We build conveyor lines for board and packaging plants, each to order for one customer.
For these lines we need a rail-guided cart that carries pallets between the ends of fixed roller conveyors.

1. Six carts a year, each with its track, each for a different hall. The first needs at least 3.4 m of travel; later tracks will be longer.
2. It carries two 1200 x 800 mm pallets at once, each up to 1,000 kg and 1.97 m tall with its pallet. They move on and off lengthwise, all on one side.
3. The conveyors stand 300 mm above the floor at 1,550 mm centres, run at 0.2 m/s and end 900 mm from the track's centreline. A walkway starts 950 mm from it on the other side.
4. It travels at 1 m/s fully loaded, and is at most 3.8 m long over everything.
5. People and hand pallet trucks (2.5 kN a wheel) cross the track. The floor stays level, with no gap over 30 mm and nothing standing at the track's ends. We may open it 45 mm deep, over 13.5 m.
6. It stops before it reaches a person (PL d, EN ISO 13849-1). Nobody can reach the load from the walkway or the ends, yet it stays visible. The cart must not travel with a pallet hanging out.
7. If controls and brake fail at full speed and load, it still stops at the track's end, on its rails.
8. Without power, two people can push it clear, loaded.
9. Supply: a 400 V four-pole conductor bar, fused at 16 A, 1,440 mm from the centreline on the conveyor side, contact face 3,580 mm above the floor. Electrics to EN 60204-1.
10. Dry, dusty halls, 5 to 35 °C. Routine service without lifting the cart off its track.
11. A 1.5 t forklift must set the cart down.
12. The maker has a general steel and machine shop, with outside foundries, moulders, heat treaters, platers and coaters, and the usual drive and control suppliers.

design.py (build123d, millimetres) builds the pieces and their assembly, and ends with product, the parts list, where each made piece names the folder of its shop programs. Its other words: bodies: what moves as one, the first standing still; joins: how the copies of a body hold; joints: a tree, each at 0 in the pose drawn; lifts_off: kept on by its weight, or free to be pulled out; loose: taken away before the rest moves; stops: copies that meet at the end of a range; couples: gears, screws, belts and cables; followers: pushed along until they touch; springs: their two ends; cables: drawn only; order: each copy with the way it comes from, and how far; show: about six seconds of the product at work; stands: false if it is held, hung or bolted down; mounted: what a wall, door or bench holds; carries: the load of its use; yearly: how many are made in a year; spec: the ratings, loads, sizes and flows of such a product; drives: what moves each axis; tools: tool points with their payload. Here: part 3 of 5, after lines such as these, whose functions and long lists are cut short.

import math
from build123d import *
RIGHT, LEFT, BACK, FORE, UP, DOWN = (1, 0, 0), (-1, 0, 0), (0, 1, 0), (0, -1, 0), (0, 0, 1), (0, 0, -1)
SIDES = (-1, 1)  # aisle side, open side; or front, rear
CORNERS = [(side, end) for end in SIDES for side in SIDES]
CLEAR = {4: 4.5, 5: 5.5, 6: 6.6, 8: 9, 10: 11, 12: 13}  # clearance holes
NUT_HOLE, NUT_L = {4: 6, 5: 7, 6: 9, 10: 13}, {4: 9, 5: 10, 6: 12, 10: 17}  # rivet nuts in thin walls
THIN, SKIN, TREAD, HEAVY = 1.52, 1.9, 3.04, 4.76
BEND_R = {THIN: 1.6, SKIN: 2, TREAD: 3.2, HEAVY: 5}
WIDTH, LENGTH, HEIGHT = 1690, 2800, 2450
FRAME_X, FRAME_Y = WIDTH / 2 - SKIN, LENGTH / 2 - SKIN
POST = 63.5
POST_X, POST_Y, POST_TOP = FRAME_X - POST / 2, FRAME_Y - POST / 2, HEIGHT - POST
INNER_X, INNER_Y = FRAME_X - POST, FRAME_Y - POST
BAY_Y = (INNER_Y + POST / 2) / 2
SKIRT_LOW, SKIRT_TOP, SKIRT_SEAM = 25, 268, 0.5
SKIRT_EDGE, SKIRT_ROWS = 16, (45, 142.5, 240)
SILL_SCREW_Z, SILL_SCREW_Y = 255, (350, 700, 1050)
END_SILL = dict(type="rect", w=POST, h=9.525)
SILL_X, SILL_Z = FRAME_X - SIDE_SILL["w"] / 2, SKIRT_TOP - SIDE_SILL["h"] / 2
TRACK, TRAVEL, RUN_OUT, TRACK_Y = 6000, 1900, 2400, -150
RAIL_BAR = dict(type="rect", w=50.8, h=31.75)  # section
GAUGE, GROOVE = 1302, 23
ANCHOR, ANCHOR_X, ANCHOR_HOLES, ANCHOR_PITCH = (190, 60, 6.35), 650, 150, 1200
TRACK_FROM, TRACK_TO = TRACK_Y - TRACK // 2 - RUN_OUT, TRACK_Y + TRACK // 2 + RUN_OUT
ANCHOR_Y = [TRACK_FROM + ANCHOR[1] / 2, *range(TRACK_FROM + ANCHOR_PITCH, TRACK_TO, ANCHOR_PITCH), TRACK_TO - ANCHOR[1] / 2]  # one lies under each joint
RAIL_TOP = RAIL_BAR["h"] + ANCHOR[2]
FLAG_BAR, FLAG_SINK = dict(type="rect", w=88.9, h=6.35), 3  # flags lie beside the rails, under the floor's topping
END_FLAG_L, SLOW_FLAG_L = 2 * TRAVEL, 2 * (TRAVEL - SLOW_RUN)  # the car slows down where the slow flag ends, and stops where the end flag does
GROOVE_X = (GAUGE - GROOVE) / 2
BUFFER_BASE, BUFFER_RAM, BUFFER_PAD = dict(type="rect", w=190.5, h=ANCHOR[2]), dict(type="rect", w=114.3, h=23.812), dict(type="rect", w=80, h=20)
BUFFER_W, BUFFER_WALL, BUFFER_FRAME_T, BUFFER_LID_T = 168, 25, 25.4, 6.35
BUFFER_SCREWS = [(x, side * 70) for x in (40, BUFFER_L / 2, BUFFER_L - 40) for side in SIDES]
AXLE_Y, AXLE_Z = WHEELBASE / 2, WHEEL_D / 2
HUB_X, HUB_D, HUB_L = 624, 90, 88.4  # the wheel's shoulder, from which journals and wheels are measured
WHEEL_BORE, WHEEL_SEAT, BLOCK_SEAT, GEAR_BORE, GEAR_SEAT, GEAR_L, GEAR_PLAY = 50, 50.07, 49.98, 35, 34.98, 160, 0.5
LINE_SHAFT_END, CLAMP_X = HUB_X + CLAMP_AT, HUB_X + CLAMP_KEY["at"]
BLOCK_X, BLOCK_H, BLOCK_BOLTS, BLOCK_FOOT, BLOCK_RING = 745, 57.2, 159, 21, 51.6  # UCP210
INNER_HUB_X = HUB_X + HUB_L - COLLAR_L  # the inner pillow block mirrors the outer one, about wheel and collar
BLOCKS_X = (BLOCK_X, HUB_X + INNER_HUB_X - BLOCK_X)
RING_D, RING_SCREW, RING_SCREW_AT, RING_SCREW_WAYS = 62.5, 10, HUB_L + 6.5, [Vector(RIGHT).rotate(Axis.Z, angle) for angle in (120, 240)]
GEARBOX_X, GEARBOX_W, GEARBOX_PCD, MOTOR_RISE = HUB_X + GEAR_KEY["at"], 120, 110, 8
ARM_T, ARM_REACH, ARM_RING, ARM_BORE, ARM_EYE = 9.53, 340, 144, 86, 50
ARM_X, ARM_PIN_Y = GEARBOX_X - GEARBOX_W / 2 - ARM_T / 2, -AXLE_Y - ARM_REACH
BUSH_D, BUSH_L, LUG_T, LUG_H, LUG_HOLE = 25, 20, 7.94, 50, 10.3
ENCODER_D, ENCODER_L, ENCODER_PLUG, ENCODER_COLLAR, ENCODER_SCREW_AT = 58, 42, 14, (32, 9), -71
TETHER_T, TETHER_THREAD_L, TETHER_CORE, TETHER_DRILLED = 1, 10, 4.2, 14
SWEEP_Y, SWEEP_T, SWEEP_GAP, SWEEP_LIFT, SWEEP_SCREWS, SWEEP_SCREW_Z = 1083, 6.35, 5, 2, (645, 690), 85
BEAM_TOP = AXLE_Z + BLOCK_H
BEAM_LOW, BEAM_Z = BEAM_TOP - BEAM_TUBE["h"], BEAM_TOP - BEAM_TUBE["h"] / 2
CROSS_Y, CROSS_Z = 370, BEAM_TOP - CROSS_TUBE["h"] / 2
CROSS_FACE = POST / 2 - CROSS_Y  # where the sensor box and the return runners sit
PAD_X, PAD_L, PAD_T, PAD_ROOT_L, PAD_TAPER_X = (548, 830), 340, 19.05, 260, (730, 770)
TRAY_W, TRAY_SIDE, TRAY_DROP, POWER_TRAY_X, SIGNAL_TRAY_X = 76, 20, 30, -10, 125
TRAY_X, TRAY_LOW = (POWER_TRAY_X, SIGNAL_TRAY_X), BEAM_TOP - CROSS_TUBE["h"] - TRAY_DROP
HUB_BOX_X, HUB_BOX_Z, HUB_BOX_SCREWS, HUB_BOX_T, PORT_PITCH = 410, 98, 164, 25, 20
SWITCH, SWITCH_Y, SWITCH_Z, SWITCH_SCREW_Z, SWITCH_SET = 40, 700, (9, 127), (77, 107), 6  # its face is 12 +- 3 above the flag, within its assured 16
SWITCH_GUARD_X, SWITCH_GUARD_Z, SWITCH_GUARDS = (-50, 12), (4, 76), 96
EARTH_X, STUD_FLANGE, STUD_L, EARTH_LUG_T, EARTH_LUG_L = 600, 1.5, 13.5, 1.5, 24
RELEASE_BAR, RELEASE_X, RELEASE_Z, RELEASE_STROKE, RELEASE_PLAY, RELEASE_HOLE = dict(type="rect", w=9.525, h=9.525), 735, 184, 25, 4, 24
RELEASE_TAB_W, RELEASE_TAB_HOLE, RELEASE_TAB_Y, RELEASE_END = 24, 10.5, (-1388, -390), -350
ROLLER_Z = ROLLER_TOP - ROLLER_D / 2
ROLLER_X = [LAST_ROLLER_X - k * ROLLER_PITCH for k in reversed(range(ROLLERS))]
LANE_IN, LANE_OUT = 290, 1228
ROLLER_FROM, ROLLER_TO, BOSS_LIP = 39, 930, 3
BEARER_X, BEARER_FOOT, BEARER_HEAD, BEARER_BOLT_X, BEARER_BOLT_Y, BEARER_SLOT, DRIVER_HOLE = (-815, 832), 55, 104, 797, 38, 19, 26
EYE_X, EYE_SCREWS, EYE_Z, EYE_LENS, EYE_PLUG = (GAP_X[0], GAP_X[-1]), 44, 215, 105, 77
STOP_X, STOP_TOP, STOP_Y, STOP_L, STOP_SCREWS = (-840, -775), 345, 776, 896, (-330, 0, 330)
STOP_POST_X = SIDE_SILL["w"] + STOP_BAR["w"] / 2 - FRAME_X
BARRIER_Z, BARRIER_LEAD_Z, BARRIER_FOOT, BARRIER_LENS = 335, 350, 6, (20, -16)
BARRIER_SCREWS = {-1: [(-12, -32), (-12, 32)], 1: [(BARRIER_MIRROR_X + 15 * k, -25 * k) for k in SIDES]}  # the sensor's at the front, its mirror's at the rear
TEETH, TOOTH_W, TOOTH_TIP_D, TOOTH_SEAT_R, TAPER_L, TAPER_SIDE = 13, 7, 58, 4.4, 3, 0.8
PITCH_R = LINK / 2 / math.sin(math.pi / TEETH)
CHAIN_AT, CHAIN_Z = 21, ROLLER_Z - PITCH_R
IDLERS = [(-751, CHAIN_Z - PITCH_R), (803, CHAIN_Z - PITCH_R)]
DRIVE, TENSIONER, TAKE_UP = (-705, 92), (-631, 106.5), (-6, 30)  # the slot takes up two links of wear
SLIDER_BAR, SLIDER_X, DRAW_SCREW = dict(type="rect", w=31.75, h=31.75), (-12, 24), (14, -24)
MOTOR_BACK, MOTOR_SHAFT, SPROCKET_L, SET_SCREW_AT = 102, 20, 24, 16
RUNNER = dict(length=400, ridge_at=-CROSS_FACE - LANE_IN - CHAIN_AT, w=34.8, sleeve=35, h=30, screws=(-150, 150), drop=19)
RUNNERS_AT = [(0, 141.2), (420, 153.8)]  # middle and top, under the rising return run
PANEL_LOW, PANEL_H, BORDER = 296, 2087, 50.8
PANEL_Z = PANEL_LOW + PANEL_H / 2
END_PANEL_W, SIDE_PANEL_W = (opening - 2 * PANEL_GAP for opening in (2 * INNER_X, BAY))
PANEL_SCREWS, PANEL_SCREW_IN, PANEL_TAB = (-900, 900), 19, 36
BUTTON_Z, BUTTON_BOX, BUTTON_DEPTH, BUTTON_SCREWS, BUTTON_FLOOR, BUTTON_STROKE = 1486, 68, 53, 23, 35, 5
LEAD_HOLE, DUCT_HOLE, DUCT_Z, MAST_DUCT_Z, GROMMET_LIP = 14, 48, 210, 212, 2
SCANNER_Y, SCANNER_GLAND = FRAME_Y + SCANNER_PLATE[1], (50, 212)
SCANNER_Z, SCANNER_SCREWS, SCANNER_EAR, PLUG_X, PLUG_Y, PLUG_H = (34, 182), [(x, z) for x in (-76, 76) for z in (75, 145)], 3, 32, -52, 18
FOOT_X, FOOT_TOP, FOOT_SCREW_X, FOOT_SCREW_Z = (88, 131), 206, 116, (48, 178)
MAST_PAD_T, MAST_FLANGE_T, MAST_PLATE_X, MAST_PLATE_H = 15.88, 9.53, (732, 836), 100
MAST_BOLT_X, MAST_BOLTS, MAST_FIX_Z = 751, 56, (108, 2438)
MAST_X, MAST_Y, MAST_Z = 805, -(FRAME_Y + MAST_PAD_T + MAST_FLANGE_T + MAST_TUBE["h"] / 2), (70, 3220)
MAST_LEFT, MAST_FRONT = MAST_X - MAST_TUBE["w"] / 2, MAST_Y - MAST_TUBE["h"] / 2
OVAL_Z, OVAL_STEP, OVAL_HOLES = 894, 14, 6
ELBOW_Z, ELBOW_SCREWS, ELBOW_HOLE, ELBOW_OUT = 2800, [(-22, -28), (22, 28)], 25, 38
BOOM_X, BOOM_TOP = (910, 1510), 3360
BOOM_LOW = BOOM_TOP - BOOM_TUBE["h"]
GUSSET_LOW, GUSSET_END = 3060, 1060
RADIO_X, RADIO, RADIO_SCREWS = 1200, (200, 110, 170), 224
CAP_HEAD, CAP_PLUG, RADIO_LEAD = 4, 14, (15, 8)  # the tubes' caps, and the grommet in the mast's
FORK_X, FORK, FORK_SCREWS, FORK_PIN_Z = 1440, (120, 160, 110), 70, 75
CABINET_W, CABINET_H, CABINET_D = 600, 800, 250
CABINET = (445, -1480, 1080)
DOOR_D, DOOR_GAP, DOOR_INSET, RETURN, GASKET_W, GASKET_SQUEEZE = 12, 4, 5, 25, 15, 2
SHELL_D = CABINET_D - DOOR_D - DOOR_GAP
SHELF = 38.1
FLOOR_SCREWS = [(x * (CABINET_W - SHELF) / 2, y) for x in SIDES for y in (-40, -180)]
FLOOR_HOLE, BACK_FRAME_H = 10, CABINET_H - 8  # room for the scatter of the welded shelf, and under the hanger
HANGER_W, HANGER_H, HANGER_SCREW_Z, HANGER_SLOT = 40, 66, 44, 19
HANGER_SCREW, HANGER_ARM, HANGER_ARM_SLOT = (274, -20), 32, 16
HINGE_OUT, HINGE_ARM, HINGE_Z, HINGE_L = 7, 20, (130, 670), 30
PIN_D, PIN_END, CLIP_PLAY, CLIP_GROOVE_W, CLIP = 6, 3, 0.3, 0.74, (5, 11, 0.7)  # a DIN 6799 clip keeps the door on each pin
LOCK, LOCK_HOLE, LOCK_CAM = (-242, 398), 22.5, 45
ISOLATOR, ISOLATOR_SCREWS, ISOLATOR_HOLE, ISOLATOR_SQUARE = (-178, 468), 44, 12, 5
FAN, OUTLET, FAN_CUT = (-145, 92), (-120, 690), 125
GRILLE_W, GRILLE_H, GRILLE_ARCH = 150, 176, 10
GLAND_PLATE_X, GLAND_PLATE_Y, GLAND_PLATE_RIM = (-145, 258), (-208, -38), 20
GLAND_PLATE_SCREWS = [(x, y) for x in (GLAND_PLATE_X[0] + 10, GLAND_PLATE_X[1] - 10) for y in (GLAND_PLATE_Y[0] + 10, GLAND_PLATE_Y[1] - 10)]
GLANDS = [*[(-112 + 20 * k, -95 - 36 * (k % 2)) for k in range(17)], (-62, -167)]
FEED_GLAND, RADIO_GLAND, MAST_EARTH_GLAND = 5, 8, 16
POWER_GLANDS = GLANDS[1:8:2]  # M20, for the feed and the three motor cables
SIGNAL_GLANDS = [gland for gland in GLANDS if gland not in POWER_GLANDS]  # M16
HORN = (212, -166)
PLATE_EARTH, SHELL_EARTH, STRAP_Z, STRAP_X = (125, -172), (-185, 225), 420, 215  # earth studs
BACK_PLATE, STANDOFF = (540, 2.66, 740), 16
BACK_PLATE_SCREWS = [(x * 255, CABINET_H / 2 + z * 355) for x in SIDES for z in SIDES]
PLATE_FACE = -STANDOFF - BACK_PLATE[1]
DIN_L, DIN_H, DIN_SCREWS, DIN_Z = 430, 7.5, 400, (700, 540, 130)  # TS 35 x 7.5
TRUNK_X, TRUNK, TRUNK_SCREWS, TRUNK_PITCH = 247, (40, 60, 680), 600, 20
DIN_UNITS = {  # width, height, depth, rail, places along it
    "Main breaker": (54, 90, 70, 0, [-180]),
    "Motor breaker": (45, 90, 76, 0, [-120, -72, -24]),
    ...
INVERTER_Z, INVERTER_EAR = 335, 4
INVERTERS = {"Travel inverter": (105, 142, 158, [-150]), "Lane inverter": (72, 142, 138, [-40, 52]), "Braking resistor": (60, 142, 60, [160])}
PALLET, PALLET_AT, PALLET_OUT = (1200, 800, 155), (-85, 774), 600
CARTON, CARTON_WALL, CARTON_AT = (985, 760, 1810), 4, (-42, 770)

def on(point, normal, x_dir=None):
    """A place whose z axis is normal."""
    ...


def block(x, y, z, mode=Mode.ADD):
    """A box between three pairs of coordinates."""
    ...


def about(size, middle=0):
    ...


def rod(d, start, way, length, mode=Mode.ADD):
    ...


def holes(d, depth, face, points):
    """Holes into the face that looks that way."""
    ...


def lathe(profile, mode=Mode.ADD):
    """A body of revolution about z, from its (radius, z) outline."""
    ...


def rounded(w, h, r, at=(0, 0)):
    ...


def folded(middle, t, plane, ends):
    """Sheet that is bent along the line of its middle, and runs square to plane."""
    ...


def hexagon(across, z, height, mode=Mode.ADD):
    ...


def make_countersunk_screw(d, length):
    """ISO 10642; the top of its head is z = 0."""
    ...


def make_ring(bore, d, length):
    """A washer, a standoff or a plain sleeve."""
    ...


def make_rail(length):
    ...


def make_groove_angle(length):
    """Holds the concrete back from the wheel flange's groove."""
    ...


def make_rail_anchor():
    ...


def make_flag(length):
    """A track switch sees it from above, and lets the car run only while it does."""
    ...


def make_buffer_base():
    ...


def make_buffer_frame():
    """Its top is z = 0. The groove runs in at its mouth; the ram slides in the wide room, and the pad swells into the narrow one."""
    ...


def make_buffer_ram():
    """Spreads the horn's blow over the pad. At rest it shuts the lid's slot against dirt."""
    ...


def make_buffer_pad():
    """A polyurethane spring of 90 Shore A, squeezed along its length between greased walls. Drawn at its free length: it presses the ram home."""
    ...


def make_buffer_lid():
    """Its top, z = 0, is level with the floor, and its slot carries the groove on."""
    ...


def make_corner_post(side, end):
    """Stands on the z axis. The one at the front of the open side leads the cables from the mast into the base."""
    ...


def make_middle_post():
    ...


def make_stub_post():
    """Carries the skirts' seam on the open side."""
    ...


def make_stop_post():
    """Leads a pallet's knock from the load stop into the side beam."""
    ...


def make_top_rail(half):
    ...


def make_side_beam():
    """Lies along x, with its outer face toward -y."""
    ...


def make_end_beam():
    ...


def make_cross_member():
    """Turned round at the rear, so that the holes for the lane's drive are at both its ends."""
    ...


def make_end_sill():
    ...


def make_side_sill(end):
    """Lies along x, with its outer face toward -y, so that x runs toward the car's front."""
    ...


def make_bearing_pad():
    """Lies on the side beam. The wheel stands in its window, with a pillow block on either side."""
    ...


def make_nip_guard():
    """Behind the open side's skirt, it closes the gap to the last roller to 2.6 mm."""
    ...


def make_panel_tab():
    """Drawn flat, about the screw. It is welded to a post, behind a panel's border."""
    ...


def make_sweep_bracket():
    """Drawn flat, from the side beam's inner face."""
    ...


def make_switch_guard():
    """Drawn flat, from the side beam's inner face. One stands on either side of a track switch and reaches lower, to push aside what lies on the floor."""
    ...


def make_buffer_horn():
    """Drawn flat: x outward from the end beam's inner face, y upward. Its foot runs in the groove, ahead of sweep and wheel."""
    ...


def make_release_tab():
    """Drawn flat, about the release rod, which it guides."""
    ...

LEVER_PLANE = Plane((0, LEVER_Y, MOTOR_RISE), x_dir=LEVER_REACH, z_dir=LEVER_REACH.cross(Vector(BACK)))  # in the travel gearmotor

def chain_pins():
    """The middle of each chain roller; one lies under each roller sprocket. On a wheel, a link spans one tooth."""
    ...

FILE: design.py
# ---------------------------------------------------------------- cabinet
def make_cabinet_shell():
    """Back and sides in one, with returns at the front for the door's gasket."""
    x, back, front, lip = (CABINET_W - THIN) / 2, -THIN / 2, THIN / 2 - SHELL_D, CABINET_W / 2 - RETURN
    wall = (-CABINET_W / 2, THIN - CABINET_W / 2)
    with BuildPart() as shell:
        folded([(-lip, front), (-x, front), (-x, back), (x, back), (x, front), (lip, front)], THIN, Plane.XY, (THIN, CABINET_H - THIN))
        holes(8.7, THIN, BACK, [(x, 0, z) for x, z in BACK_PLATE_SCREWS])
        block(wall, about(FAN_CUT, FAN[0]), about(FAN_CUT, FAN[1]), Mode.SUBTRACT)
        block((-wall[0], -wall[1]), about(FAN_CUT, OUTLET[0]), about(FAN_CUT, OUTLET[1]), Mode.SUBTRACT)
        holes(ISOLATOR_HOLE, THIN, LEFT, [(wall[0], *ISOLATOR)])
        holes(CLEAR[4], THIN, LEFT, [(wall[0], ISOLATOR[0], z) for z in about(ISOLATOR_SCREWS, ISOLATOR[1])])
    return shell.part


def cabinet_end(way):
    """Roof or floor: its outer face is z = 0, and its front lip turns that way."""
    front, z, flat = THIN / 2 - SHELL_D, way * THIN / 2, 2 * THIN + BEND_R[THIN] - SHELL_D
    lip = CABINET_W / 2 - RETURN - 0.3
    folded([(0, z), (front, z), (front, way * RETURN)], THIN, Plane.YZ, (-lip, lip))
    block(about(CABINET_W), (flat, 0), (0, way * THIN))
    for x in SIDES:
        block((x * (lip + 2), x * CABINET_W / 2), (-SHELL_D, flat), (0, way * THIN))


def make_cabinet_roof():
    with BuildPart() as roof:
        cabinet_end(-1)
        holes(NUT_HOLE[6], THIN, UP, [(*HANGER_SCREW, 0)])
    return roof.part


def make_cabinet_floor():
    (left, right), (front, back), rim = GLAND_PLATE_X, GLAND_PLATE_Y, GLAND_PLATE_RIM
    with BuildPart() as floor:
        cabinet_end(1)
        block((left + rim, right - rim), (front + rim, back - rim), (0, THIN), Mode.SUBTRACT)
        holes(FLOOR_HOLE, THIN, DOWN, [(x, y, 0) for x, y in FLOOR_SCREWS])
        holes(CLEAR[5], THIN, DOWN, [(x, y, 0) for x, y in GLAND_PLATE_SCREWS])
    return floor.part


def make_gland_plate():
    (left, right), (front, back) = GLAND_PLATE_X, GLAND_PLATE_Y
    with BuildPart() as plate:
        extrude(rounded(right - left, back - front, 5, ((left + right) / 2, (front + back) / 2)), -HEAVY)
        holes(16, HEAVY, UP, [(x, y, 0) for x, y in (*SIGNAL_GLANDS, HORN)])
        holes(20, HEAVY, UP, [(x, y, 0) for x, y in POWER_GLANDS])
        holes(5, HEAVY, UP, [(x, y, 0) for x, y in GLAND_PLATE_SCREWS])
    return plate.part


def make_door():
    """A shallow pan whose face is y = 0."""
    x, z, y, corner = (CABINET_W - THIN) / 2 - DOOR_INSET, (CABINET_H - THIN) / 2 - DOOR_INSET, THIN / 2, BEND_R[THIN] + THIN / 2 + 0.5
    with BuildPart() as door:
        folded([(-x, DOOR_D), (-x, y), (x, y), (x, DOOR_D)], THIN, Plane.XY, (corner - z, z - corner))  # the corners are welded shut and dressed
        folded([(DOOR_D, -z), (y, -z), (y, z), (DOOR_D, z)], THIN, Plane.YZ, (corner - x, x - corner))
        holes(LOCK_HOLE, THIN, FORE, [(LOCK[0], 0, LOCK[1] - CABINET_H / 2)])
    return door.part


def make_door_gasket():
    """Sticks to the cabinet's front, where the door's rim presses into it."""
    w, h = CABINET_W - 7, CABINET_H - 7
    with BuildPart() as gasket:
        with BuildSketch(Plane.XZ.offset(-DOOR_D - DOOR_GAP)):
            Rectangle(w, h)
            Rectangle(w - 2 * GASKET_W, h - 2 * GASKET_W, mode=Mode.SUBTRACT)
        extrude(amount=DOOR_GAP + GASKET_SQUEEZE)
    return gasket.part


def make_hinge_half(pin):
    """A weld-on hinge: the lower half carries the pin, whose grooved end stands out of the upper one."""
    with BuildPart() as half:
        rod(12, (0, 0, 0), DOWN if pin else UP, HINGE_L)
        if pin:
            block((-HINGE_OUT, 0), (0, 11), (-HINGE_L, 0))
            rod(PIN_D, (0, 0, 0), UP, HINGE_L + PIN_END)
            with Locations((0, 0, HINGE_L + CLIP_PLAY)):
                add(make_ring(CLIP[0], PIN_D + 1, CLIP_GROOVE_W), mode=Mode.SUBTRACT)
        else:
            block((2 - HINGE_OUT, 0), (-HINGE_ARM, 0), (0, HINGE_L))
            block((-HINGE_OUT - DOOR_INSET, 0), (-HINGE_ARM, 5.5 - HINGE_ARM), (0, HINGE_L))
            holes(PIN_D + 0.1, HINGE_L, DOWN, [(0, 0, 0)])
    return half.part


LOCK_DEPTH = CABINET_D - SHELL_D + THIN  # from the door's face to the cam


def make_lock():
    """Its oval shield stands on z = 0; the threaded barrel goes through the door."""
    with BuildPart() as lock:
        with BuildSketch():
            Ellipse(16, 39)
        extrude(amount=12)
        fillet(lock.edges().group_by(Axis.Z)[-1], 3)
        rod(22, (0, 0, 0), DOWN, LOCK_DEPTH - 0.2)
        holes(14.1, 12 + LOCK_DEPTH, UP, [(0, 0, 12)])
        holes(18.1, 6, UP, [(0, 0, 12)])
    return lock.part


def make_lock_spindle():
    with BuildPart() as spindle:
        rod(18, (0, 0, 12), DOWN, 5.9)
        rod(14, (0, 0, 12), DOWN, 12 + LOCK_DEPTH)
        block(about(8), about(8), (-LOCK_DEPTH - 3.8, 0))
        block(about(3), about(12), (8, 12), Mode.SUBTRACT)
        holes(6, 14, DOWN, [(0, 0, -LOCK_DEPTH - 3.8)])
    return spindle.part


def make_lock_cam():
    """Its wings and its tip slope back, and draw the door onto its gasket."""
    face = [(-24, -GASKET_SQUEEZE - 2), (-8, 0), (8, 0), (24, -GASKET_SQUEEZE - 2)]
    with BuildPart() as cam:
        extrude(rounded(LOCK_CAM + 10, 16, 6, (5 - LOCK_CAM / 2, 0)), -4)
        with BuildSketch(Plane.YZ.offset(-LOCK_CAM)):
            Polygon(*face, *[(y, z - 4) for y, z in reversed(face)], align=None)
        extrude(amount=18, dir=RIGHT)
        with BuildSketch(Plane.XZ):
            Polygon((-LOCK_CAM, 0), (-LOCK_CAM, -GASKET_SQUEEZE - 1), (8 - LOCK_CAM, 0), align=None)
        extrude(amount=24, both=True, mode=Mode.SUBTRACT)
        block(about(8.05), about(8.05), (-4, 0), Mode.SUBTRACT)
    return cam.part


def make_lock_nut_ring():
    with BuildPart() as nut:
        hexagon(27, 0, 5)
        holes(22, 5, DOWN, [(0, 0, 0)])
    return nut.part


def make_filter_gasket():
    """Lies in a groove 2 deep behind the grille."""
    with BuildPart() as gasket:
        with BuildSketch(Plane.XY.offset(2)):
            RectangleRounded(FAN_CUT + 19, FAN_CUT + 19, 12)
            RectangleRounded(FAN_CUT + 7, FAN_CUT + 7, 6, mode=Mode.SUBTRACT)
        extrude(amount=-3)
    return gasket.part


def make_grille(depth):
    """A louvred filter cover on z = 0, whose body snaps into the wall; depth holds the mat, and the fan if there is one."""
    x, y = GRILLE_W / 2, GRILLE_H / 2 - GRILLE_ARCH
    with BuildPart() as grille:
        with BuildSketch() as outline:
            with BuildLine():
                for k in SIDES:
                    Line((k * x, -k * y), (k * x, k * y))
                    ThreePointArc((k * x, k * y), (0, k * GRILLE_H / 2), (-k * x, k * y))
            make_face()
            fillet(outline.vertices(), 12)
        extrude(amount=22)
        fillet(grille.edges().group_by(Axis.Z)[-1], 8)
        block(about(FAN_CUT - 0.4), about(FAN_CUT - 0.4), (-depth, 0))
        add(make_filter_gasket(), mode=Mode.SUBTRACT)
        block(about(FAN_CUT + 1), about(20), (-THIN - 3, -THIN - 0.05))  # catches
        with GridLocations(0, 11, 1, 11):
            block(about(108), about(6), (8, 22), Mode.SUBTRACT)
        holes(112, depth + 12, DOWN, [(0, 0, -depth)])
        if depth > 30:
            rod(45, (0, 0, -depth), UP, 36)
            block(about(FAN_CUT - 1), about(8), (-depth, 4 - depth))
    return grille.part


def make_isolator():
    """The switch, behind the wall whose outside is z = 0."""
    with BuildPart() as switch:
        block(about(56), about(70), (-66, -THIN))
        holes(10.1, 20, UP, [(0, 0, -THIN)])
        rod(16.2, (0, 0, -22), UP, 5, Mode.SUBTRACT)
        holes(4, 12, UP, [(0, y, -THIN) for y in about(ISOLATOR_SCREWS)])
    return switch.part


def make_isolator_shaft():
    with BuildPart() as shaft:
        rod(16, (0, 0, -21.9), UP, 4.8)
        rod(10, (0, 0, -THIN), DOWN, 20)
        block(about(ISOLATOR_SQUARE), about(ISOLATOR_SQUARE), (-THIN, 18))
    return shaft.part


def make_isolator_plate():
    with BuildPart() as plate:
        extrude(rounded(58, 58, 4), 6)
        holes(8, 6, DOWN, [(0, 0, 0)])
        holes(CLEAR[4], 6, DOWN, [(0, y, 0) for y in about(ISOLATOR_SCREWS)])
    return plate.part


def make_isolator_knob():
    with BuildPart() as knob:
        rod(35, (0, 0, 6.5), UP, 12)
        extrude(Plane.XY.offset(12) * rounded(14, 44, 5), 26)
        block(about(14), about(28), (26, 33), Mode.SUBTRACT)  # slot for padlocks
        block(about(ISOLATOR_SQUARE - 0.04), about(ISOLATOR_SQUARE - 0.04), (6.5, 18), Mode.SUBTRACT)
    return knob.part


def make_horn():
    with BuildPart() as horn:
        lathe([(0, -8), (8, -8), (8, 0), (24, 0), (24, 42), (0, 42)])
        with Locations(Location((0, 0, 34), (15, 0, 0))):
            Cone(15, 33, 95, align=(Align.CENTER, Align.CENTER, Align.MIN))
            with Locations((0, 0, 20)):
                Cone(15, 31, 75, align=(Align.CENTER, Align.CENTER, Align.MIN), mode=Mode.SUBTRACT)
    return horn.part


def back_plate_screws():
    rails = [(x, z) for z in DIN_Z for x in about(DIN_SCREWS)]
    trunks = [(x * TRUNK_X, z) for x in SIDES for z in about(TRUNK_SCREWS, CABINET_H / 2)]
    drives = [(x, z) for _, h, _, places in INVERTERS.values() for x in places for z in about(h + 14, INVERTER_Z)]
    return rails, trunks, drives


def make_back_plate():
    w, t, h = BACK_PLATE
    with BuildPart() as plate:
        extrude(Plane.XZ * rounded(w, h, 5, (0, CABINET_H / 2)), -t)
        holes(CLEAR[6], t, FORE, [(x, 0, z) for x, z in BACK_PLATE_SCREWS])
        holes(NUT_HOLE[5], t, FORE, [(x, 0, z) for group in back_plate_screws() for x, z in group])
    return plate.part


def make_din_rail():
    with BuildPart() as rail:
        block(about(DIN_L), (-DIN_H, 0), about(27))
        block(about(DIN_L), (-DIN_H, 1 - DIN_H), about(35))
        block(about(DIN_L), (-DIN_H, -1), about(25), Mode.SUBTRACT)
        holes(CLEAR[5], 1, BACK, [(x, 0, 0) for x in about(DIN_SCREWS)])
    return rail.part


def make_trunking():
    w, d, h = TRUNK
    with BuildPart() as trunking:
        block(about(w), (-d, 0), about(h))
        block(about(w - 3), (-d, -1.5), about(h), Mode.SUBTRACT)
        with Locations(*[(0, 0, z) for z in range(TRUNK_PITCH - h // 2, h // 2, TRUNK_PITCH)]):
            block(about(w), (-d, -8), about(12), Mode.SUBTRACT)
        holes(CLEAR[5], 1.5, BACK, [(0, 0, z) for z in about(TRUNK_SCREWS)])
    return trunking.part


def make_din_unit(name):
    """A stepped case with a row of terminal screws above and below; its catches go over the rail, whose face is y = 0."""
    w, h, d = DIN_UNITS[name][:3]
    ways = max(w // 15, 1)
    with BuildPart() as unit:
        block(about(w), (14 - d, 0), about(h))
        block(about(w), (-d, 0), about(h / 2))
        for z in SIDES:
            block(about(w), (0, 2.5), (z * 17.6, z * 21))
            block(about(w), (1.05, 2.5), (z * 17, z * 21))
        holes(6, 5, FORE, [((k - (ways - 1) / 2) * w / ways, 14 - d, z * 3 * h / 8) for k in range(ways) for z in SIDES])
    return unit.part


def make_inverter(name):
    w, h, d, _ = INVERTERS[name]
    with BuildPart() as unit:
        block(about(w), (-d, 0), about(h))
        block(about(w), (-INVERTER_EAR, 0), about(h + 28))
        for k in range(1, w // 10):
            block(about(5, 10 * k - w // 10 * 5), (-INVERTER_EAR - 1, -32), about(h), Mode.SUBTRACT)  # cooling fins
        if "inverter" in name:
            block(about(48), (-d, 1.5 - d), (25, 50), Mode.SUBTRACT)  # display
            rod(24, (0, -d, 0), FORE, 4)  # dial
        holes(CLEAR[5], INVERTER_EAR, BACK, [(0, 0, z) for z in about(h + 14)])
    return unit.part


# ---------------------------------------------------------------- load
def make_pallet():
    """A 1200 x 800 plastic pallet, on three runners that lie across the rollers."""
    w, d, h = PALLET
    with BuildPart() as pallet:
        extrude(rounded(w, d, 20), h)
        for k in SIDES:
            block(about(380, k * 265), about(d), (25, h - 35), Mode.SUBTRACT)
            block(about(w), about(230, k * 185), (0, h - 35), Mode.SUBTRACT)
    return pallet.part


def make_carton():
    w, d, h = CARTON
    with BuildPart() as carton:
        block(about(w), about(d), (0, h))
        block(about(w - 2 * CARTON_WALL), about(d - 2 * CARTON_WALL), (0, h - CARTON_WALL), Mode.SUBTRACT)
    return carton.part


# ---------------------------------------------------------------- where the copies stand
def placed(piece, places):
    return [place * piece for place in places]


def turned(x, y, z, angle=0):
    return Location((x, y, z), (0, 0, angle))


def upright(point, way=1):
    """For a plate that is drawn flat: its x runs across the car, that way, and its y upward."""
    return on(point, (0, -way, 0), (way, 0, 0))


def at_ends(y, z=0):
    """At the front, and turned round at the rear."""
    return [turned(0, -y, z), turned(0, y, z, 180)]


def at_sides(x, y, z):
    """For a bar along x whose -y face looks outward: on the aisle side, and on the open side."""
    return [turned(side * x, y, z, 90 * side) for side in SIDES]


def in_lane(end, x, z, out=0, way=1, x_dir=DOWN):
    """Along a roller's axis, so far out from the inner bearer."""
    return on((x, end * (LANE_IN + out), z), (0, end * way, 0), x_dir)


def in_lanes(points, out=0, way=1):
    return [in_lane(end, x, z, out, way) for end in SIDES for x, z in points]


def within(frames, places):
    return [frame * place for frame in frames for place in places]


def lifted(places, by):
    return within(places, [Pos(0, 0, by)])


HUBS = [on((side * HUB_X, end * AXLE_Y, AXLE_Z), (side, 0, 0), UP) for side, end in CORNERS]
DRIVEN_HUB, ENCODER_HUB = HUBS[1], HUBS[3]
BLOCK_HUBS = HUBS + [on((side * INNER_HUB_X, end * AXLE_Y, AXLE_Z), (-side, 0, 0), UP) for side, end in CORNERS]
BLOCKS = [(side * x, end * AXLE_Y) for x in BLOCKS_X for side, end in CORNERS]
BLOCK_FEET = [(x, y, BEAM_TOP - BLOCK_FOOT) for x, middle in BLOCKS for y in about(BLOCK_BOLTS, middle)]
CLAMPS = [Pos(side * CLAMP_X, -AXLE_Y, AXLE_Z) for side in SIDES]
SWITCHES = at_sides(INNER_X, SWITCH_Y, 0)
RING_SCREWS = within(BLOCK_HUBS, [on(way * (BLOCK_SEAT / 2 + RING_SCREW) + Vector(0, 0, RING_SCREW_AT), way) for way in RING_SCREW_WAYS])
GEARMOTOR, RELEASE = Pos(GEARBOX_X, -AXLE_Y, AXLE_Z), Pos(RELEASE_X, 0, RELEASE_Z)
LEVER = GEARMOTOR * Location(LEVER_PLANE)
ARM = on((ARM_X, -AXLE_Y, AXLE_Z), RIGHT, BACK)
ARM_PIN = ARM * Pos(-ARM_REACH, 0, 0)
ROLLER_AXES = [(x, ROLLER_Z) for x in ROLLER_X]
LANE_MOTORS = [in_lane(end, *DRIVE, x_dir=RIGHT) for end in SIDES]
SEATED_PIN = min(chain_pins(), key=lambda pin: (pin - Vector(DRIVE) + Vector(0, PITCH_R)).length) - Vector(DRIVE)
LANE_SHAFTS = [in_lane(end, *DRIVE, x_dir=(SEATED_PIN.X, 0, SEATED_PIN.Y)) for end in SIDES]
LANE_SPROCKETS = within(LANE_SHAFTS, [Pos(0, 0, CHAIN_AT - TOOTH_W / 2)])
IDLER_AXES = [*IDLERS, TENSIONER]
DRAW_SCREWS = [Pos(TENSIONER[0] + DRAW_SCREW[0], end * (LANE_IN + DRAW_SCREW[1]), BEAM_TOP + HEAVY) for end in SIDES]
BEARER_FIXINGS = [Pos(side * BEARER_BOLT_X, end * y, BEAM_TOP) for side in SIDES for end in SIDES for y in (LANE_IN - BEARER_BOLT_Y, LANE_OUT + BEARER_BOLT_Y)]
STOP_POSTS_Y = [end * STOP_Y + y for end in SIDES for y in STOP_SCREWS]
OUTWARD = {-1: 180, 1: 0}  # turns +y toward that end
PHOTOCELLS = [turned(x, end * LANE_OUT, EYE_Z, OUTWARD[-end]) for end in SIDES for x in EYE_X]
RUNNERS = [turned(x, -end * CROSS_FACE, top, OUTWARD[-end]) for end in SIDES for x, top in RUNNERS_AT]
BARRIER = {end: Pos(POST_X, end * INNER_Y, BARRIER_Z) for end in SIDES}
BARRIER_FIXINGS = [BARRIER[end] * on((x, 0, z), (0, -end, 0)) for end in SIDES for x, z in BARRIER_SCREWS[end]]
RUNNER_FIXINGS = within(RUNNERS, [on((x, 0, -RUNNER["drop"]), BACK) for x in RUNNER["screws"]])
SIDE_SKIRTS = {side: [turned(side * WIDTH / 2, end * LENGTH / 4, 0, 90 * side) for end in SIDES] for side in SIDES}
END_PANELS, SIDE_PANELS = at_ends(FRAME_Y, PANEL_Z), [turned(-FRAME_X, end * BAY_Y, PANEL_Z, -90) for end in SIDES]
PANELS = [(frame, END_PANEL_W) for frame in END_PANELS] + [(frame, SIDE_PANEL_W) for frame in SIDE_PANELS]
PANEL_FIXINGS = [frame * on((k * (w / 2 - PANEL_SCREW_IN), BORDER, z), BACK, (k, 0, 0)) for frame, w in PANELS for k in SIDES for z in PANEL_SCREWS]
PANEL_RAILS = [Pos(0, 0, k * PANEL_H / 2) * Rot(Y=90 * k) for k in SIDES]
SCANNERS = at_ends(SCANNER_Y)
GUARD_FIXINGS = within(SCANNERS, [on((k * FOOT_SCREW_X, -HEAVY, z), FORE) for k in SIDES for z in FOOT_SCREW_Z])
BUTTON_POSTS = [corner for corner in CORNERS if corner != (1, -1)]
BUTTONS = [on((side * POST_X, end * FRAME_Y, BUTTON_Z), (0, end, 0), (-end, 0, 0)) for side, end in BUTTON_POSTS]
BUTTON_FIXINGS = within(BUTTONS, [Pos(k * BUTTON_SCREWS, k * BUTTON_SCREWS, 0) for k in SIDES])
LEAD_GROMMETS = [on((side * INNER_X, end * POST_Y, DUCT_Z), (-side, 0, 0)) for side, end in BUTTON_POSTS]
POST_GROMMETS = [on((POST_X, -FRAME_Y, DUCT_Z), FORE), on((INNER_X, -POST_Y, DUCT_Z), LEFT)]
MAST_FIXINGS = [on((MAST_BOLT_X, -FRAME_Y - MAST_PAD_T - MAST_FLANGE_T, z), FORE) for middle in MAST_FIX_Z for z in about(MAST_BOLTS, middle)]
ELBOW = Pos(MAST_X, MAST_FRONT, ELBOW_Z)
ELBOW_FIXINGS = [ELBOW * on((x, 0, z), FORE) for x, z in ELBOW_SCREWS]
FORK_SEAT = Pos(FORK_X, MAST_Y, BOOM_TOP)
FORK_FIXINGS = [FORK_SEAT * Pos(x, 0, 0) for x in about(FORK_SCREWS)]
RADIO_FIXINGS = [on((x, MAST_Y, BOOM_LOW), DOWN) for x in about(RADIO_SCREWS, RADIO_X)]
CASE = Pos(CABINET)
DOOR = CASE * Pos(0, -CABINET_D, CABINET_H / 2)
LOCK_FACE = CASE * on((LOCK[0], -CABINET_D, LOCK[1]), FORE, RIGHT)
ISOLATOR_FACE = CASE * on((-CABINET_W / 2, *ISOLATOR), LEFT, FORE)
VENTS = [CASE * on((side * CABINET_W / 2, *at), (side, 0, 0), BACK) for side, at in zip(SIDES, (FAN, OUTLET))]
GEAR_FACE = CASE * Pos(0, PLATE_FACE, 0)
SHELF_FIXINGS = [CASE * Pos(x, y, 0) for x, y in FLOOR_SCREWS]
HANGER = Pos(MAST_LEFT, MAST_Y, CABINET[2] + CABINET_H)
HANGER_FIXINGS = [HANGER * on((0, 0, HANGER_SCREW_Z), LEFT), CASE * Pos(*HANGER_SCREW, CABINET_H)]
GEAR_FIXINGS = [GEAR_FACE * on((x, 0, z), FORE) for group in back_plate_screws() for x, z in group]
EARTHS = {  # each stud, with its lug along x, and what it is welded to
    "frame": (Pos(EARTH_X, -POST_Y, BEAM_TOP), "End beam-1"),
    "mast": (CASE * on((GLANDS[MAST_EARTH_GLAND][0], SHELF / 2, -SHELF), DOWN, FORE), "Shelf rear bar-1"),
    "shell": (CASE * on((CABINET_W / 2 - THIN, *SHELL_EARTH), LEFT, BACK), "Cabinet shell-1"),
    "strap": (CASE * on((CABINET_W / 2 - THIN, SHELL_EARTH[0], STRAP_Z), LEFT, DOWN), "Cabinet shell-1"),
    "gland plate": (CASE * on((*PLATE_EARTH, 0), UP, LEFT), "Gland plate-1"),
    "door": (CASE * on((STRAP_X, THIN - CABINET_D, STRAP_Z), BACK, DOWN), "Door-1"),
}
EARTH_STUDS = [place for place, _ in EARTHS.values()]


def rail_places(*middles):
    return [place for y in middles for place in at_sides(GAUGE / 2 + RAIL_BAR["w"] / 2, y, -RAIL_BAR["h"] / 2)]


def angle_places(*middles):
    return [place for y in middles for place in at_sides(GAUGE / 2 - GROOVE, y, -RAIL_BAR["h"])]


RUN_OUTS_Y = about(TRACK + RUN_OUT, TRACK_Y)
FLAGS = at_sides(GAUGE / 2 + RAIL_BAR["w"] + FLAG_BAR["w"] / 2, TRACK_Y + SWITCH_Y, -FLAG_SINK - FLAG_BAR["h"] / 2)
BUFFERS = [turned(side * GROOVE_X, y, 0, 90 * end) for end, y in zip(SIDES, (TRACK_FROM, TRACK_TO)) for side in SIDES]
BUFFER_FLOORS = lifted(BUFFERS, -RAIL_BAR["h"])


def din_places(name):
    return [GEAR_FACE * Pos(x, -DIN_H, DIN_Z[DIN_UNITS[name][3]]) for x in DIN_UNITS[name][4]]


def inverter_places(name):
    return [GEAR_FACE * Pos(x, 0, INVERTER_Z) for x in INVERTERS[name][3]]


def skirt_screws(frames, points):
    return within(frames, [on((x, 0, z), FORE) for x, z in points])


def skirt_nuts():
    """Where a skirt's screw meets a thin wall."""
    x, y, nuts = WIDTH / 2 - SKIRT_EDGE, LENGTH / 2 - SKIRT_EDGE, []
    for (side, end), post in zip(CORNERS, POSTS):
        nuts += [(on((side * FRAME_X, end * y, z), (side, 0, 0)), post) for z in SKIRT_ROWS]
        nuts += [(on((side * x, end * FRAME_Y, z), (0, end, 0)), post) for z in SKIRT_ROWS if (side, end) in BUTTON_POSTS]
    for side, post in zip(SIDES, ("Middle post-1", "Stub post-1")):
        nuts += [(on((side * FRAME_X, end * SKIRT_EDGE, SKIRT_ROWS[-1]), (side, 0, 0)), post) for end in SIDES]
    for end, sill in zip(SIDES, SILLS):
        nuts += [(on((-FRAME_X, end * along, SILL_SCREW_Z), LEFT), sill) for along in SILL_SCREW_Y]
    return nuts


POSTS, SILLS = ["Front aisle post-1", "Front open post-1", "Rear aisle post-1", "Rear open post-1"], ["Front side sill-1", "Rear side sill-1"]

SKIRT_NUTS, SKIRT_NUT_HOSTS = map(list, zip(*skirt_nuts()))


# ---------------------------------------------------------------- cable runs
def raised(point):
    """From the rail tops to the underside of the track."""
    x, y, z = point
    return [round(x, 2), round(y, 2), round(z + RAIL_TOP, 2)]


def cable(d, finish, *corners, ends_on="car"):
    """A cable from the car through straight runs and round bends; a fourth number gives a corner a wider bend."""
    points = [Vector(*corner[:3]) for corner in corners]
    ways = [(b - a).normalized() for a, b in zip(points, points[1:])]
    through = [(points[0], ways[0])]
    for corner, point, come, go in zip(corners[1:], points[1:], ways, ways[1:]):
        r, half = corner[3] if len(corner) > 3 else 3.3 * d, math.radians(come.get_angle(go)) / 2
        if half > 0.01:
            reach, bulge = r * math.tan(half), (go - come).normalized() * r * (1 / math.cos(half) - 1)
            through += [(point - come * reach, come), *[(point + bulge, (come + go).normalized())] * (half > 0.4), (point + go * reach, go)]
    through.append((points[-1], ways[-1]))
    return {"d": d, "finish": finish, "through": [["car" if 2 * k < len(through) else ends_on, raised(p), [round(v, 4) for v in way]] for k, (p, way) in enumerate(through)]}


def from_lug(name, *reaches):
    """Points in line with an earth lug, so far from its mouth."""
    return [tuple((EARTHS[name][0] * Pos(EARTH_LUG_L + reach, 0, STUD_FLANGE + 4)).position) for reach in reaches]


def in_case(x, y, z):
    return CABINET[0] + x, CABINET[1] + y, CABINET[2] + z


TERMINAL_Y, TERMINAL_LOW = PLATE_FACE - 36, DIN_Z[2] - DIN_UNITS["Terminal strip"][1] / 2
DROP_Y = -(INNER_Y + LANE_OUT + BEARER_FOOT) / 2  # between the end beam and the outer bearer
BUNDLE_Z = OVAL_Z - 20
BUNDLE = {  # the cables that go down the mast: gland, diameter, place in the bundle, and x in a tray
    "travel motor": (3, 12.5, (-4, -2), POWER_TRAY_X + 20),
    "front lane": (1, 11.5, (4, 7), POWER_TRAY_X - 20),
    "rear lane": (7, 11.5, (4, -12), POWER_TRAY_X),
    "front scanner": (14, 8, (16, 3), None),
    "front button": (10, 6, (14, 11), None),
    "light barrier": (4, 5, (-1, 17), None),
    "frame earth": (6, 6, (7, -2), None),
    "rear scanner": (0, 8, (-7, 12), SIGNAL_TRAY_X - 30),
    "slow switch": (2, 5, (-14, 10), SIGNAL_TRAY_X - 23),
    "rear aisle button": (9, 6, (-14, 3), SIGNAL_TRAY_X - 17),
    "end switch": (12, 5, (-16, -4), SIGNAL_TRAY_X - 11),
    "rear open button": (13, 6, (-6, -14), SIGNAL_TRAY_X - 5),
    "wheel encoder": (17, 7, (7, 16), SIGNAL_TRAY_X + 13.5),
    "sensor box": (15, 8, (14, -7), SIGNAL_TRAY_X + 21.5),
    "encoder": (11, 7, (-12, -10), SIGNAL_TRAY_X + 29.5),
}


def to_gland(gland):
    gx, gy = GLANDS[gland]
    return [in_case(gx, TERMINAL_Y, TERMINAL_LOW), in_case(gx, TERMINAL_Y, 78), in_case(gx, gy, 22)]


def to_mast(gland, y, z):
    """From a gland, in a loop to the mast's oval."""
    x, under, _ = in_case(*GLANDS[gland], 0)
    loop = min(0.6 * math.hypot(MAST_LEFT - 40 - x, y - under), CABINET[2] - 60 - z)
    return [(x, under, z + 10, loop), (MAST_LEFT - 40, y, z)]


def to_trough(name):
    """From the terminal strip down the mast, and through the corner post to behind the front skirt."""
    gland, _, (a, b), _ = BUNDLE[name]
    x, y, z = POST_X + a, MAST_Y + b, DUCT_Z + b
    return [*to_gland(gland), *to_mast(gland, y, BUNDLE_Z + a), (x, y, BUNDLE_Z + a), (x, y, z), (x, a - POST_Y, z), (INNER_X - 50, a - POST_Y, z)]


def in_tray(d):
    return TRAY_LOW + SKIN + d / 2 + 0.5


def tray_cable(name, finish, until, rise, *onward):
    """On along the trough, down into a tray, along that to y = until, and up to z = rise."""
    run, (_, d, _, x) = to_trough(name), BUNDLE[name]
    y, z = run[-1][1] + POST_Y + DROP_Y, run[-1][2]
    return cable(d, finish, *run, (560, y, z), (x, y, z), (x, y, in_tray(d)), (x, until, in_tray(d)), (x, until, rise), *onward)


def to_port(y, port):
    """Across to a socket of the sensor box."""
    at = HUB_BOX_X + port * PORT_PITCH
    return [(at, y, HUB_BOX_Z), (at, CROSS_FACE + HUB_BOX_T + 7, HUB_BOX_Z)]


def to_switch(side, y, z):
    """Along the rear cross member and a side beam, and in a loop down to a track switch's plug."""
    x, plug = side * (INNER_X - SWITCH / 2), SWITCH_Z[1] + 12
    return [(x, y, z), (x, SWITCH_Y - 60, z), (x, SWITCH_Y - 60, plug + 30), (x, SWITCH_Y, plug + 30), (x, SWITCH_Y, plug)]


def to_scanner(end):
    """Out through the gland, and in a loop down to the plug."""
    (x, z), top = SCANNER_GLAND, SCANNER_Z[1] + PLUG_H + 22
    loop = [(x, -62, z), (x, -62, top + 45), (-PLUG_X, PLUG_Y, top + 45), (-PLUG_X, PLUG_Y, top)]
    return [(-end * a, end * (SCANNER_Y - b), c) for a, b, c in loop]


def to_button(side, end):
    """Up inside a corner post."""
    x, y = side * POST_X, end * POST_Y
    return [(side * (INNER_X - 60), y, DUCT_Z), (x, y, DUCT_Z), (x, y, BUTTON_Z), (x, end * FRAME_Y, BUTTON_Z)]


def car_cables():
    power, signal, earth = "#2b2f33 rubber", "#5a6068 rubber", "#2f7d3a rubber"
    gear_y, top, lane_box = -AXLE_Y, AXLE_Z + MOTOR_RISE, (DRIVE[0] + 235, LANE_IN - MOTOR_BACK - 90)
    trolley, elbow_y, strut = (FORK_X - 42, MAST_Y, BOOM_TOP + FORK_PIN_Z + 103), MAST_FRONT - ELBOW_OUT, MAST_LEFT - 20
    front_scanner, barrier, (barrier_x, _, barrier_z) = to_trough("front scanner"), to_trough("light barrier")[:-2], to_trough("light barrier")[-2]
    rear_y, radio_x, radio_y = -DROP_Y, MAST_X + RADIO_LEAD[0], MAST_Y + RADIO_LEAD[1]
    switch_x, (switch_y, switch_z), across = 36 - CABINET_W / 2, ISOLATOR, LANES_Z[1] + 15
    feed = [in_case(switch_x, switch_y, switch_z - 35), in_case(switch_x, switch_y, across), in_case(*GLANDS[FEED_GLAND], across)]
    lead_y, lead_z = CROSS_Y + POST / 2 + 4, 84
    runs = [
        cable(11, power, *feed, *to_mast(FEED_GLAND, MAST_Y - 6, OVAL_Z + 34), (MAST_X, MAST_Y - 6, OVAL_Z + 34), (MAST_X, MAST_Y, ELBOW_Z, 34), (MAST_X, elbow_y, ELBOW_Z, 34),
              (MAST_X, elbow_y, GUSSET_LOW - 120), (strut, elbow_y, GUSSET_LOW), (strut, MAST_Y, MAST_Z[1]), (BOOM_X[0] - 10, MAST_Y, BOOM_TOP + 8),
              (FORK_X - 150, MAST_Y, BOOM_TOP + 8, 60), (FORK_X - 150, *trolley[1:], 60), trolley),
        cable(6, signal, *to_gland(RADIO_GLAND), *to_mast(RADIO_GLAND, radio_y, OVAL_Z + 36), (radio_x, radio_y, OVAL_Z + 36), (radio_x, radio_y, BOOM_LOW - 45),
              (RADIO_X - RADIO[0] / 2, radio_y, BOOM_LOW - 45)),
        tray_cable("travel motor", power, gear_y + 250, top + 30, (GEARBOX_X - 210, gear_y + 250, top), (GEARBOX_X - 162, gear_y + 250, top)),
        tray_cable("encoder", signal, gear_y + 506, top, (GEARBOX_X - 29, gear_y + 506, top)),
        tray_cable("wheel encoder", signal, AXLE_Y, AXLE_Z, (PAD_X[0] - TETHER_T - ENCODER_L - ENCODER_PLUG, AXLE_Y, AXLE_Z)),
        *[tray_cable(name, power, end * lane_box[1], DRIVE[1] + 40, (lane_box[0] + 60, end * lane_box[1], DRIVE[1]), (lane_box[0], end * lane_box[1], DRIVE[1]))
          for name, end in (("front lane", -1), ("rear lane", 1))],
        cable(8, power, *front_scanner, (250, front_scanner[-1][1], SCANNER_GLAND[1]), (SCANNER_GLAND[0], front_scanner[-1][1], SCANNER_GLAND[1]), *to_scanner(-1)),
        tray_cable("rear scanner", power, rear_y - 12, SCANNER_GLAND[1], (-SCANNER_GLAND[0], rear_y - 12, SCANNER_GLAND[1]), *to_scanner(1)),
        cable(6, signal, *to_trough("front button"), (500, -POST_Y, DUCT_Z + 25), (-300, -POST_Y, DUCT_Z + 25), *to_button(-1, -1)),
        *[tray_cable(name, signal, rear_y, DUCT_Z - 15, (side * 500, rear_y, DUCT_Z - 15), *to_button(side, 1)) for name, side in (("rear aisle button", -1), ("rear open button", 1))],
        *[tray_cable(name, signal, lead_y, lead_z, *to_switch(side, lead_y, lead_z)) for name, side in (("slow switch", -1), ("end switch", 1))],
        cable(5, signal, *barrier, (barrier_x, -POST_Y, barrier_z), (POST_X, -POST_Y, BARRIER_LEAD_Z), (POST_X, -INNER_Y, BARRIER_LEAD_Z)),
        tray_cable("sensor box", signal, -270, HUB_BOX_Z, *to_port(-270, -3)),
        cable(6, earth, *to_trough("frame earth"), *from_lug("frame", 46, 0)),
        cable(6, earth, *to_gland(MAST_EARTH_GLAND), in_case(*GLANDS[MAST_EARTH_GLAND], -75), *from_lug("mast", 30, 0)),
    ]
    for port, (end, x) in enumerate([(end, x) for end in SIDES for x in EYE_X], -2):
        plug, y, z, lane, rise = end * (LANE_OUT - EYE_PLUG), end * (LANE_OUT - 6), EYE_Z - 47, SIGNAL_TRAY_X + (7 if x > 0 else 1), -230 + 14 * port
        runs.append(cable(5, signal, (x, plug, EYE_Z - 27), (x, plug, z), (x, y, z), (lane, y, z), (lane, y, in_tray(5)), (lane, rise, in_tray(5)), (lane, rise, HUB_BOX_Z), *to_port(rise, port)))
    return runs


LANES_Z = (50, 200, 460, 620, 780)  # the free bands under, between and over the rows of switchgear


def terminal(name, way, copy=0, shift=0):
    """Where a wire leaves a unit, upward or downward, and the band that it then runs in."""
    if name in DIN_UNITS:
        _, h, _, row, places = DIN_UNITS[name]
        z = DIN_Z[row] + way * h / 2
    else:
        _, h, _, places = INVERTERS[name]
        z = INVERTER_Z + way * h / 2
    return places[copy] + shift, z, min(LANES_Z, key=lambda band: (band - z) * way if (band - z) * way > 0 else math.inf)


def cabinet_wires():
    strip = lambda x: terminal("Terminal strip", 1, shift=x)
    above = lambda name, shift=0: strip(GLANDS[BUNDLE[name][0]][0] - DIN_UNITS["Terminal strip"][4][0] + shift)
    drives, motors = [("Travel inverter", 0), ("Lane inverter", 0), ("Lane inverter", 1)], ["travel motor", "front lane", "rear lane"]
    contactors = [("Contactor", 0), ("Contactor", 1), ("Brake contactor", 0)]
    links = [  # colour, from, to; each breaker is fed on its upper row of terminals, and feeds its load from the lower one
        ("black", terminal("Main breaker", -1, shift=-18), terminal("Contactor", 1, 1)),
        ("black", terminal("Contactor", -1, 1), terminal("Contactor", -1, 0)),
        *[("black", terminal("Contactor", 1, 0, 12 * k - 18), terminal("Motor breaker", 1, k)) for k in range(3)],
        *[("black", terminal("Motor breaker", -1, k), terminal(name, 1, copy)) for k, (name, copy) in enumerate(drives)],
        *[("black", terminal(name, -1, copy, 8), above(motor, -4)) for (name, copy), motor in zip(drives, motors)],
        ("black", terminal("Travel inverter", -1, shift=30), terminal("Braking resistor", -1)),
        # The brakes: breaker, contactor, each relay's contact, motor cable; and each relay's coil, from its inverter's brake output
        ("black", terminal("Contactor", 1, 0, 18), terminal("Brake breaker", 1)),
        ("black", terminal("Brake breaker", -1), terminal("Brake contactor", 1)),
        *[("black", terminal("Brake contactor", -1, shift=6 * k - 6), terminal("Brake relay", 1, k, -4)) for k in range(3)],
        *[("black", terminal("Brake relay", -1, k, -4), above(motor, 4)) for k, motor in enumerate(motors)],
        *[("blue", terminal(name, 1, copy, -28), terminal("Brake relay", -1, k, 4)) for k, (name, copy) in enumerate(drives)],
        # 24 V
        ("black", terminal("Main breaker", -1), terminal("Control breaker", 1)),
        ("black", terminal("Control breaker", -1), terminal("Power supply", -1)),
        ("blue", terminal("Power supply", 1), terminal("Circuit protector", -1)),
        *[("blue", terminal("Circuit protector", 1, shift=8 * k - 12), other) for k, other in enumerate(
            (terminal("PLC", 1, shift=-50), terminal("Safety controller", 1, shift=28), terminal("Ethernet switch", -1), strip(-160)))],
        ("blue", terminal("Ethernet switch", -1, shift=8), terminal("PLC", 1)),
        ("blue", terminal("Ethernet switch", -1, shift=-8), strip(160)),
        # The safety controller: safe torque off and the brake outputs' 24 V, the contactors' coils, the mirror contacts of contactors and relays, its inputs, and the PLC
        *[("blue", terminal("Safety controller", -1, shift=6 * k - 30), terminal(name, 1, copy, -18)) for k, (name, copy) in enumerate(drives)],
        *[("blue", terminal("Safety controller", -1, shift=6 * k - 12), terminal(name, -1, copy, 15)) for k, (name, copy) in enumerate(contactors)],
        *[("blue", terminal(name, -1, copy, -15), terminal("Safety controller", -1, shift=6 * k + 8)) for k, (name, copy) in enumerate(contactors)],
        *[("blue", terminal("Brake relay", 1, k, 4), terminal("Safety controller", 1, shift=6 * k - 4)) for k in range(3)],
        ("blue", terminal("Safety controller", -1, shift=28), strip(40)),
        ("blue", terminal("Safety controller", 1, shift=18), terminal("PLC", 1, shift=-30)),
        *[("blue", terminal("PLC", -1, shift=20 * k - 20), terminal(name, 1, copy, 20)) for k, (name, copy) in enumerate(drives)],
        ("blue", terminal("PLC", -1, shift=55), strip(120)),
    ]
    wires = []
    for k, (colour, (x0, z0, band0), (x1, z1, band1)) in enumerate(links):
        trunk = math.copysign(TRUNK_X, x0 + x1)
        run = [(x0, z0), (x0, band0), *[(trunk, band0), (trunk, band1)] * (band0 != band1), (x1, band1), (x1, z1)]
        wires.append(cable(5 if colour == "black" else 4, f"{colour} plastic", *[in_case(x, PLATE_FACE - 36 - 6 * (k % 3), z) for x, z in run]))
    (sx, sz, band), (bx, bz, upper) = strip(-180), terminal("Main breaker", 1)
    y, switch_x, (switch_y, switch_z) = TERMINAL_Y, 36 - CABINET_W / 2, ISOLATOR
    ax, az, _ = strip(-170)
    hx, hz, _ = strip(140)
    loose = [
        (5, "#2f7d3a plastic", [(sx, y, sz), (sx, y, band), (switch_x, switch_y + 20, band), (switch_x, switch_y + 20, switch_z - 35)]),
        (6, "black plastic", [(switch_x, switch_y, switch_z + 35), (switch_x, switch_y, upper), (bx, switch_y, upper), (bx, y, upper), (bx, y, bz)]),
        (4, "blue plastic", [(ax, y, az), (ax, y, band - 15), (ax, FAN[0], band - 15), (ax, *FAN), (60 - CABINET_W / 2, *FAN)]),
        (4, "blue plastic", [(hx, y, hz), (hx, y, band - 15), (*HORN, band - 15), (*HORN, 8 - HEAVY)]),
    ]
    return wires + [cable(d, finish, *[in_case(*p) for p in run]) for d, finish, run in loose]


def earth_wires():
    """From the strip's earth terminals to the shell and the gland plate, and in a slack loop from the shell to the door."""
    green, (shell_x, top, _), (plate_x, _, band) = "#2f7d3a plastic", terminal("Terminal strip", 1, shift=180), terminal("Terminal strip", 1, shift=25)
    (_, shell_y, _), shell_z, plate_z = Vector(from_lug("shell", 60)[0]) - Vector(CABINET), SHELL_EARTH[1], band - 15
    to_shell = [(shell_x, TERMINAL_Y, top), (shell_x, TERMINAL_Y, shell_z), (shell_x, shell_y, shell_z)]
    to_plate = [(plate_x, TERMINAL_Y, top), (plate_x, TERMINAL_Y, plate_z), (plate_x, PLATE_EARTH[1], plate_z)]
    return [
        cable(4, green, *[in_case(*p) for p in to_shell], *from_lug("shell", 60, 0)),
        cable(4, green, *[in_case(*p) for p in to_plate], *from_lug("gland plate", PLATE_EARTH[0] - EARTH_LUG_L - plate_x, 0)),
        cable(4, green, *from_lug("strap", 0, 130), *from_lug("door", 130, 0), ends_on="door"),
    ]


if __name__ == "__main__":
    assembly = Compound(children=[
        *placed(make_rail(TRACK), rail_places(TRACK_Y)),  # Rail
        *placed(make_groove_angle(TRACK), angle_places(TRACK_Y)),  # Groove angle
        *placed(make_rail(RUN_OUT), rail_places(*RUN_OUTS_Y)),  # Run-out rail
        *placed(make_groove_angle(RUN_OUT), angle_places(*RUN_OUTS_Y)),  # Run-out angle
        *placed(make_rail_anchor(), [Pos(side * ANCHOR_X, y, -RAIL_TOP) for side in SIDES for y in ANCHOR_Y]),  # Rail anchor
        FLAGS[0] * make_flag(SLOW_FLAG_L),  # Slow flag-1
        FLAGS[1] * make_flag(END_FLAG_L),  # End flag-1
        *placed(make_buffer_base(), lifted(BUFFER_FLOORS, -BUFFER_BASE["h"] / 2)),  # Buffer base
        *placed(make_buffer_frame(), lifted(BUFFERS, -BUFFER_LID_T)),  # Buffer frame
        *placed(make_buffer_ram(), lifted(BUFFER_FLOORS, BUFFER_RAM["h"] / 2)),  # Buffer ram
        *placed(make_buffer_pad(), lifted(BUFFER_FLOORS, BUFFER_PAD["h"] / 2)),  # Buffer pad
        *placed(make_buffer_lid(), BUFFERS),  # Buffer lid
        *placed(make_countersunk_screw(6, 16), within(BUFFERS, [Pos(x, y, 0) for x, y in BUFFER_SCREWS])),  # Buffer screw

        Pos(-POST_X, -POST_Y, 0) * make_corner_post(-1, -1),  # Front aisle post-1
        Pos(POST_X, -POST_Y, 0) * make_corner_post(1, -1),  # Front open post-1
        Pos(-POST_X, POST_Y, 0) * make_corner_post(-1, 1),  # Rear aisle post-1
        Pos(POST_X, POST_Y, 0) * make_corner_post(1, 1),  # Rear open post-1
        Pos(-POST_X, 0, 0) * make_middle_post(),  # Middle post-1
        Pos(POST_X, 0, 0) * make_stub_post(),  # Stub post-1
        *placed(make_top_rail(POST_X), at_ends(POST_Y, HEIGHT - POST / 2)),  # Top end rail
        *placed(make_top_rail(POST_Y), at_sides(POST_X, 0, HEIGHT - POST / 2)),  # Top side rail
        *placed(make_side_beam(), at_sides(POST_X, 0, BEAM_Z)),  # Side beam
        *placed(make_end_beam(), at_ends(POST_Y, BEAM_Z)),  # End beam
        *placed(make_cross_member(), at_ends(CROSS_Y, CROSS_Z)),  # Cross member
        *placed(make_end_sill(), at_ends(POST_Y, SKIRT_TOP - END_SILL["h"] / 2)),  # End sill
        turned(-SILL_X, -BAY_Y, SILL_Z, -90) * make_side_sill(-1),  # Front side sill-1
        turned(-SILL_X, BAY_Y, SILL_Z, -90) * make_side_sill(1),  # Rear side sill-1
        *placed(make_stop_post(), [Pos(STOP_POST_X, y, 0) for y in STOP_POSTS_Y]),  # Stop post
        *placed(make_bearing_pad(), [turned(0, end * AXLE_Y, BEAM_TOP, OUTWARD[side]) for side, end in CORNERS]),  # Bearing pad
        *placed(make_nip_guard(), [turned(FRAME_X, end * (LANE_IN + (ROLLER_FROM + ROLLER_TO) / 2), 0, 90) for end in SIDES]),  # Nip guard
        *placed(make_panel_tab(), PANEL_FIXINGS),  # Panel tab
        *placed(make_sweep_bracket(), [upright((side * INNER_X, end * (SWEEP_Y - LUG_T / 2), SWEEP_SCREW_Z), side) for side, end in CORNERS]),  # Sweep bracket
        *placed(make_switch_guard(), [upright((side * INNER_X, y, 0), side) for side in SIDES for y in about(SWITCH_GUARDS, SWITCH_Y)]),  # Switch guard
        *placed(make_buffer_horn(), [on((side * GROOVE_X, end * INNER_Y, 0), (end, 0, 0), (0, end, 0)) for side, end in CORNERS]),  # Buffer horn
        *placed(make_release_tab(), [RELEASE * upright((0, y, 0), -1) for y in RELEASE_TAB_Y]),  # Release tab
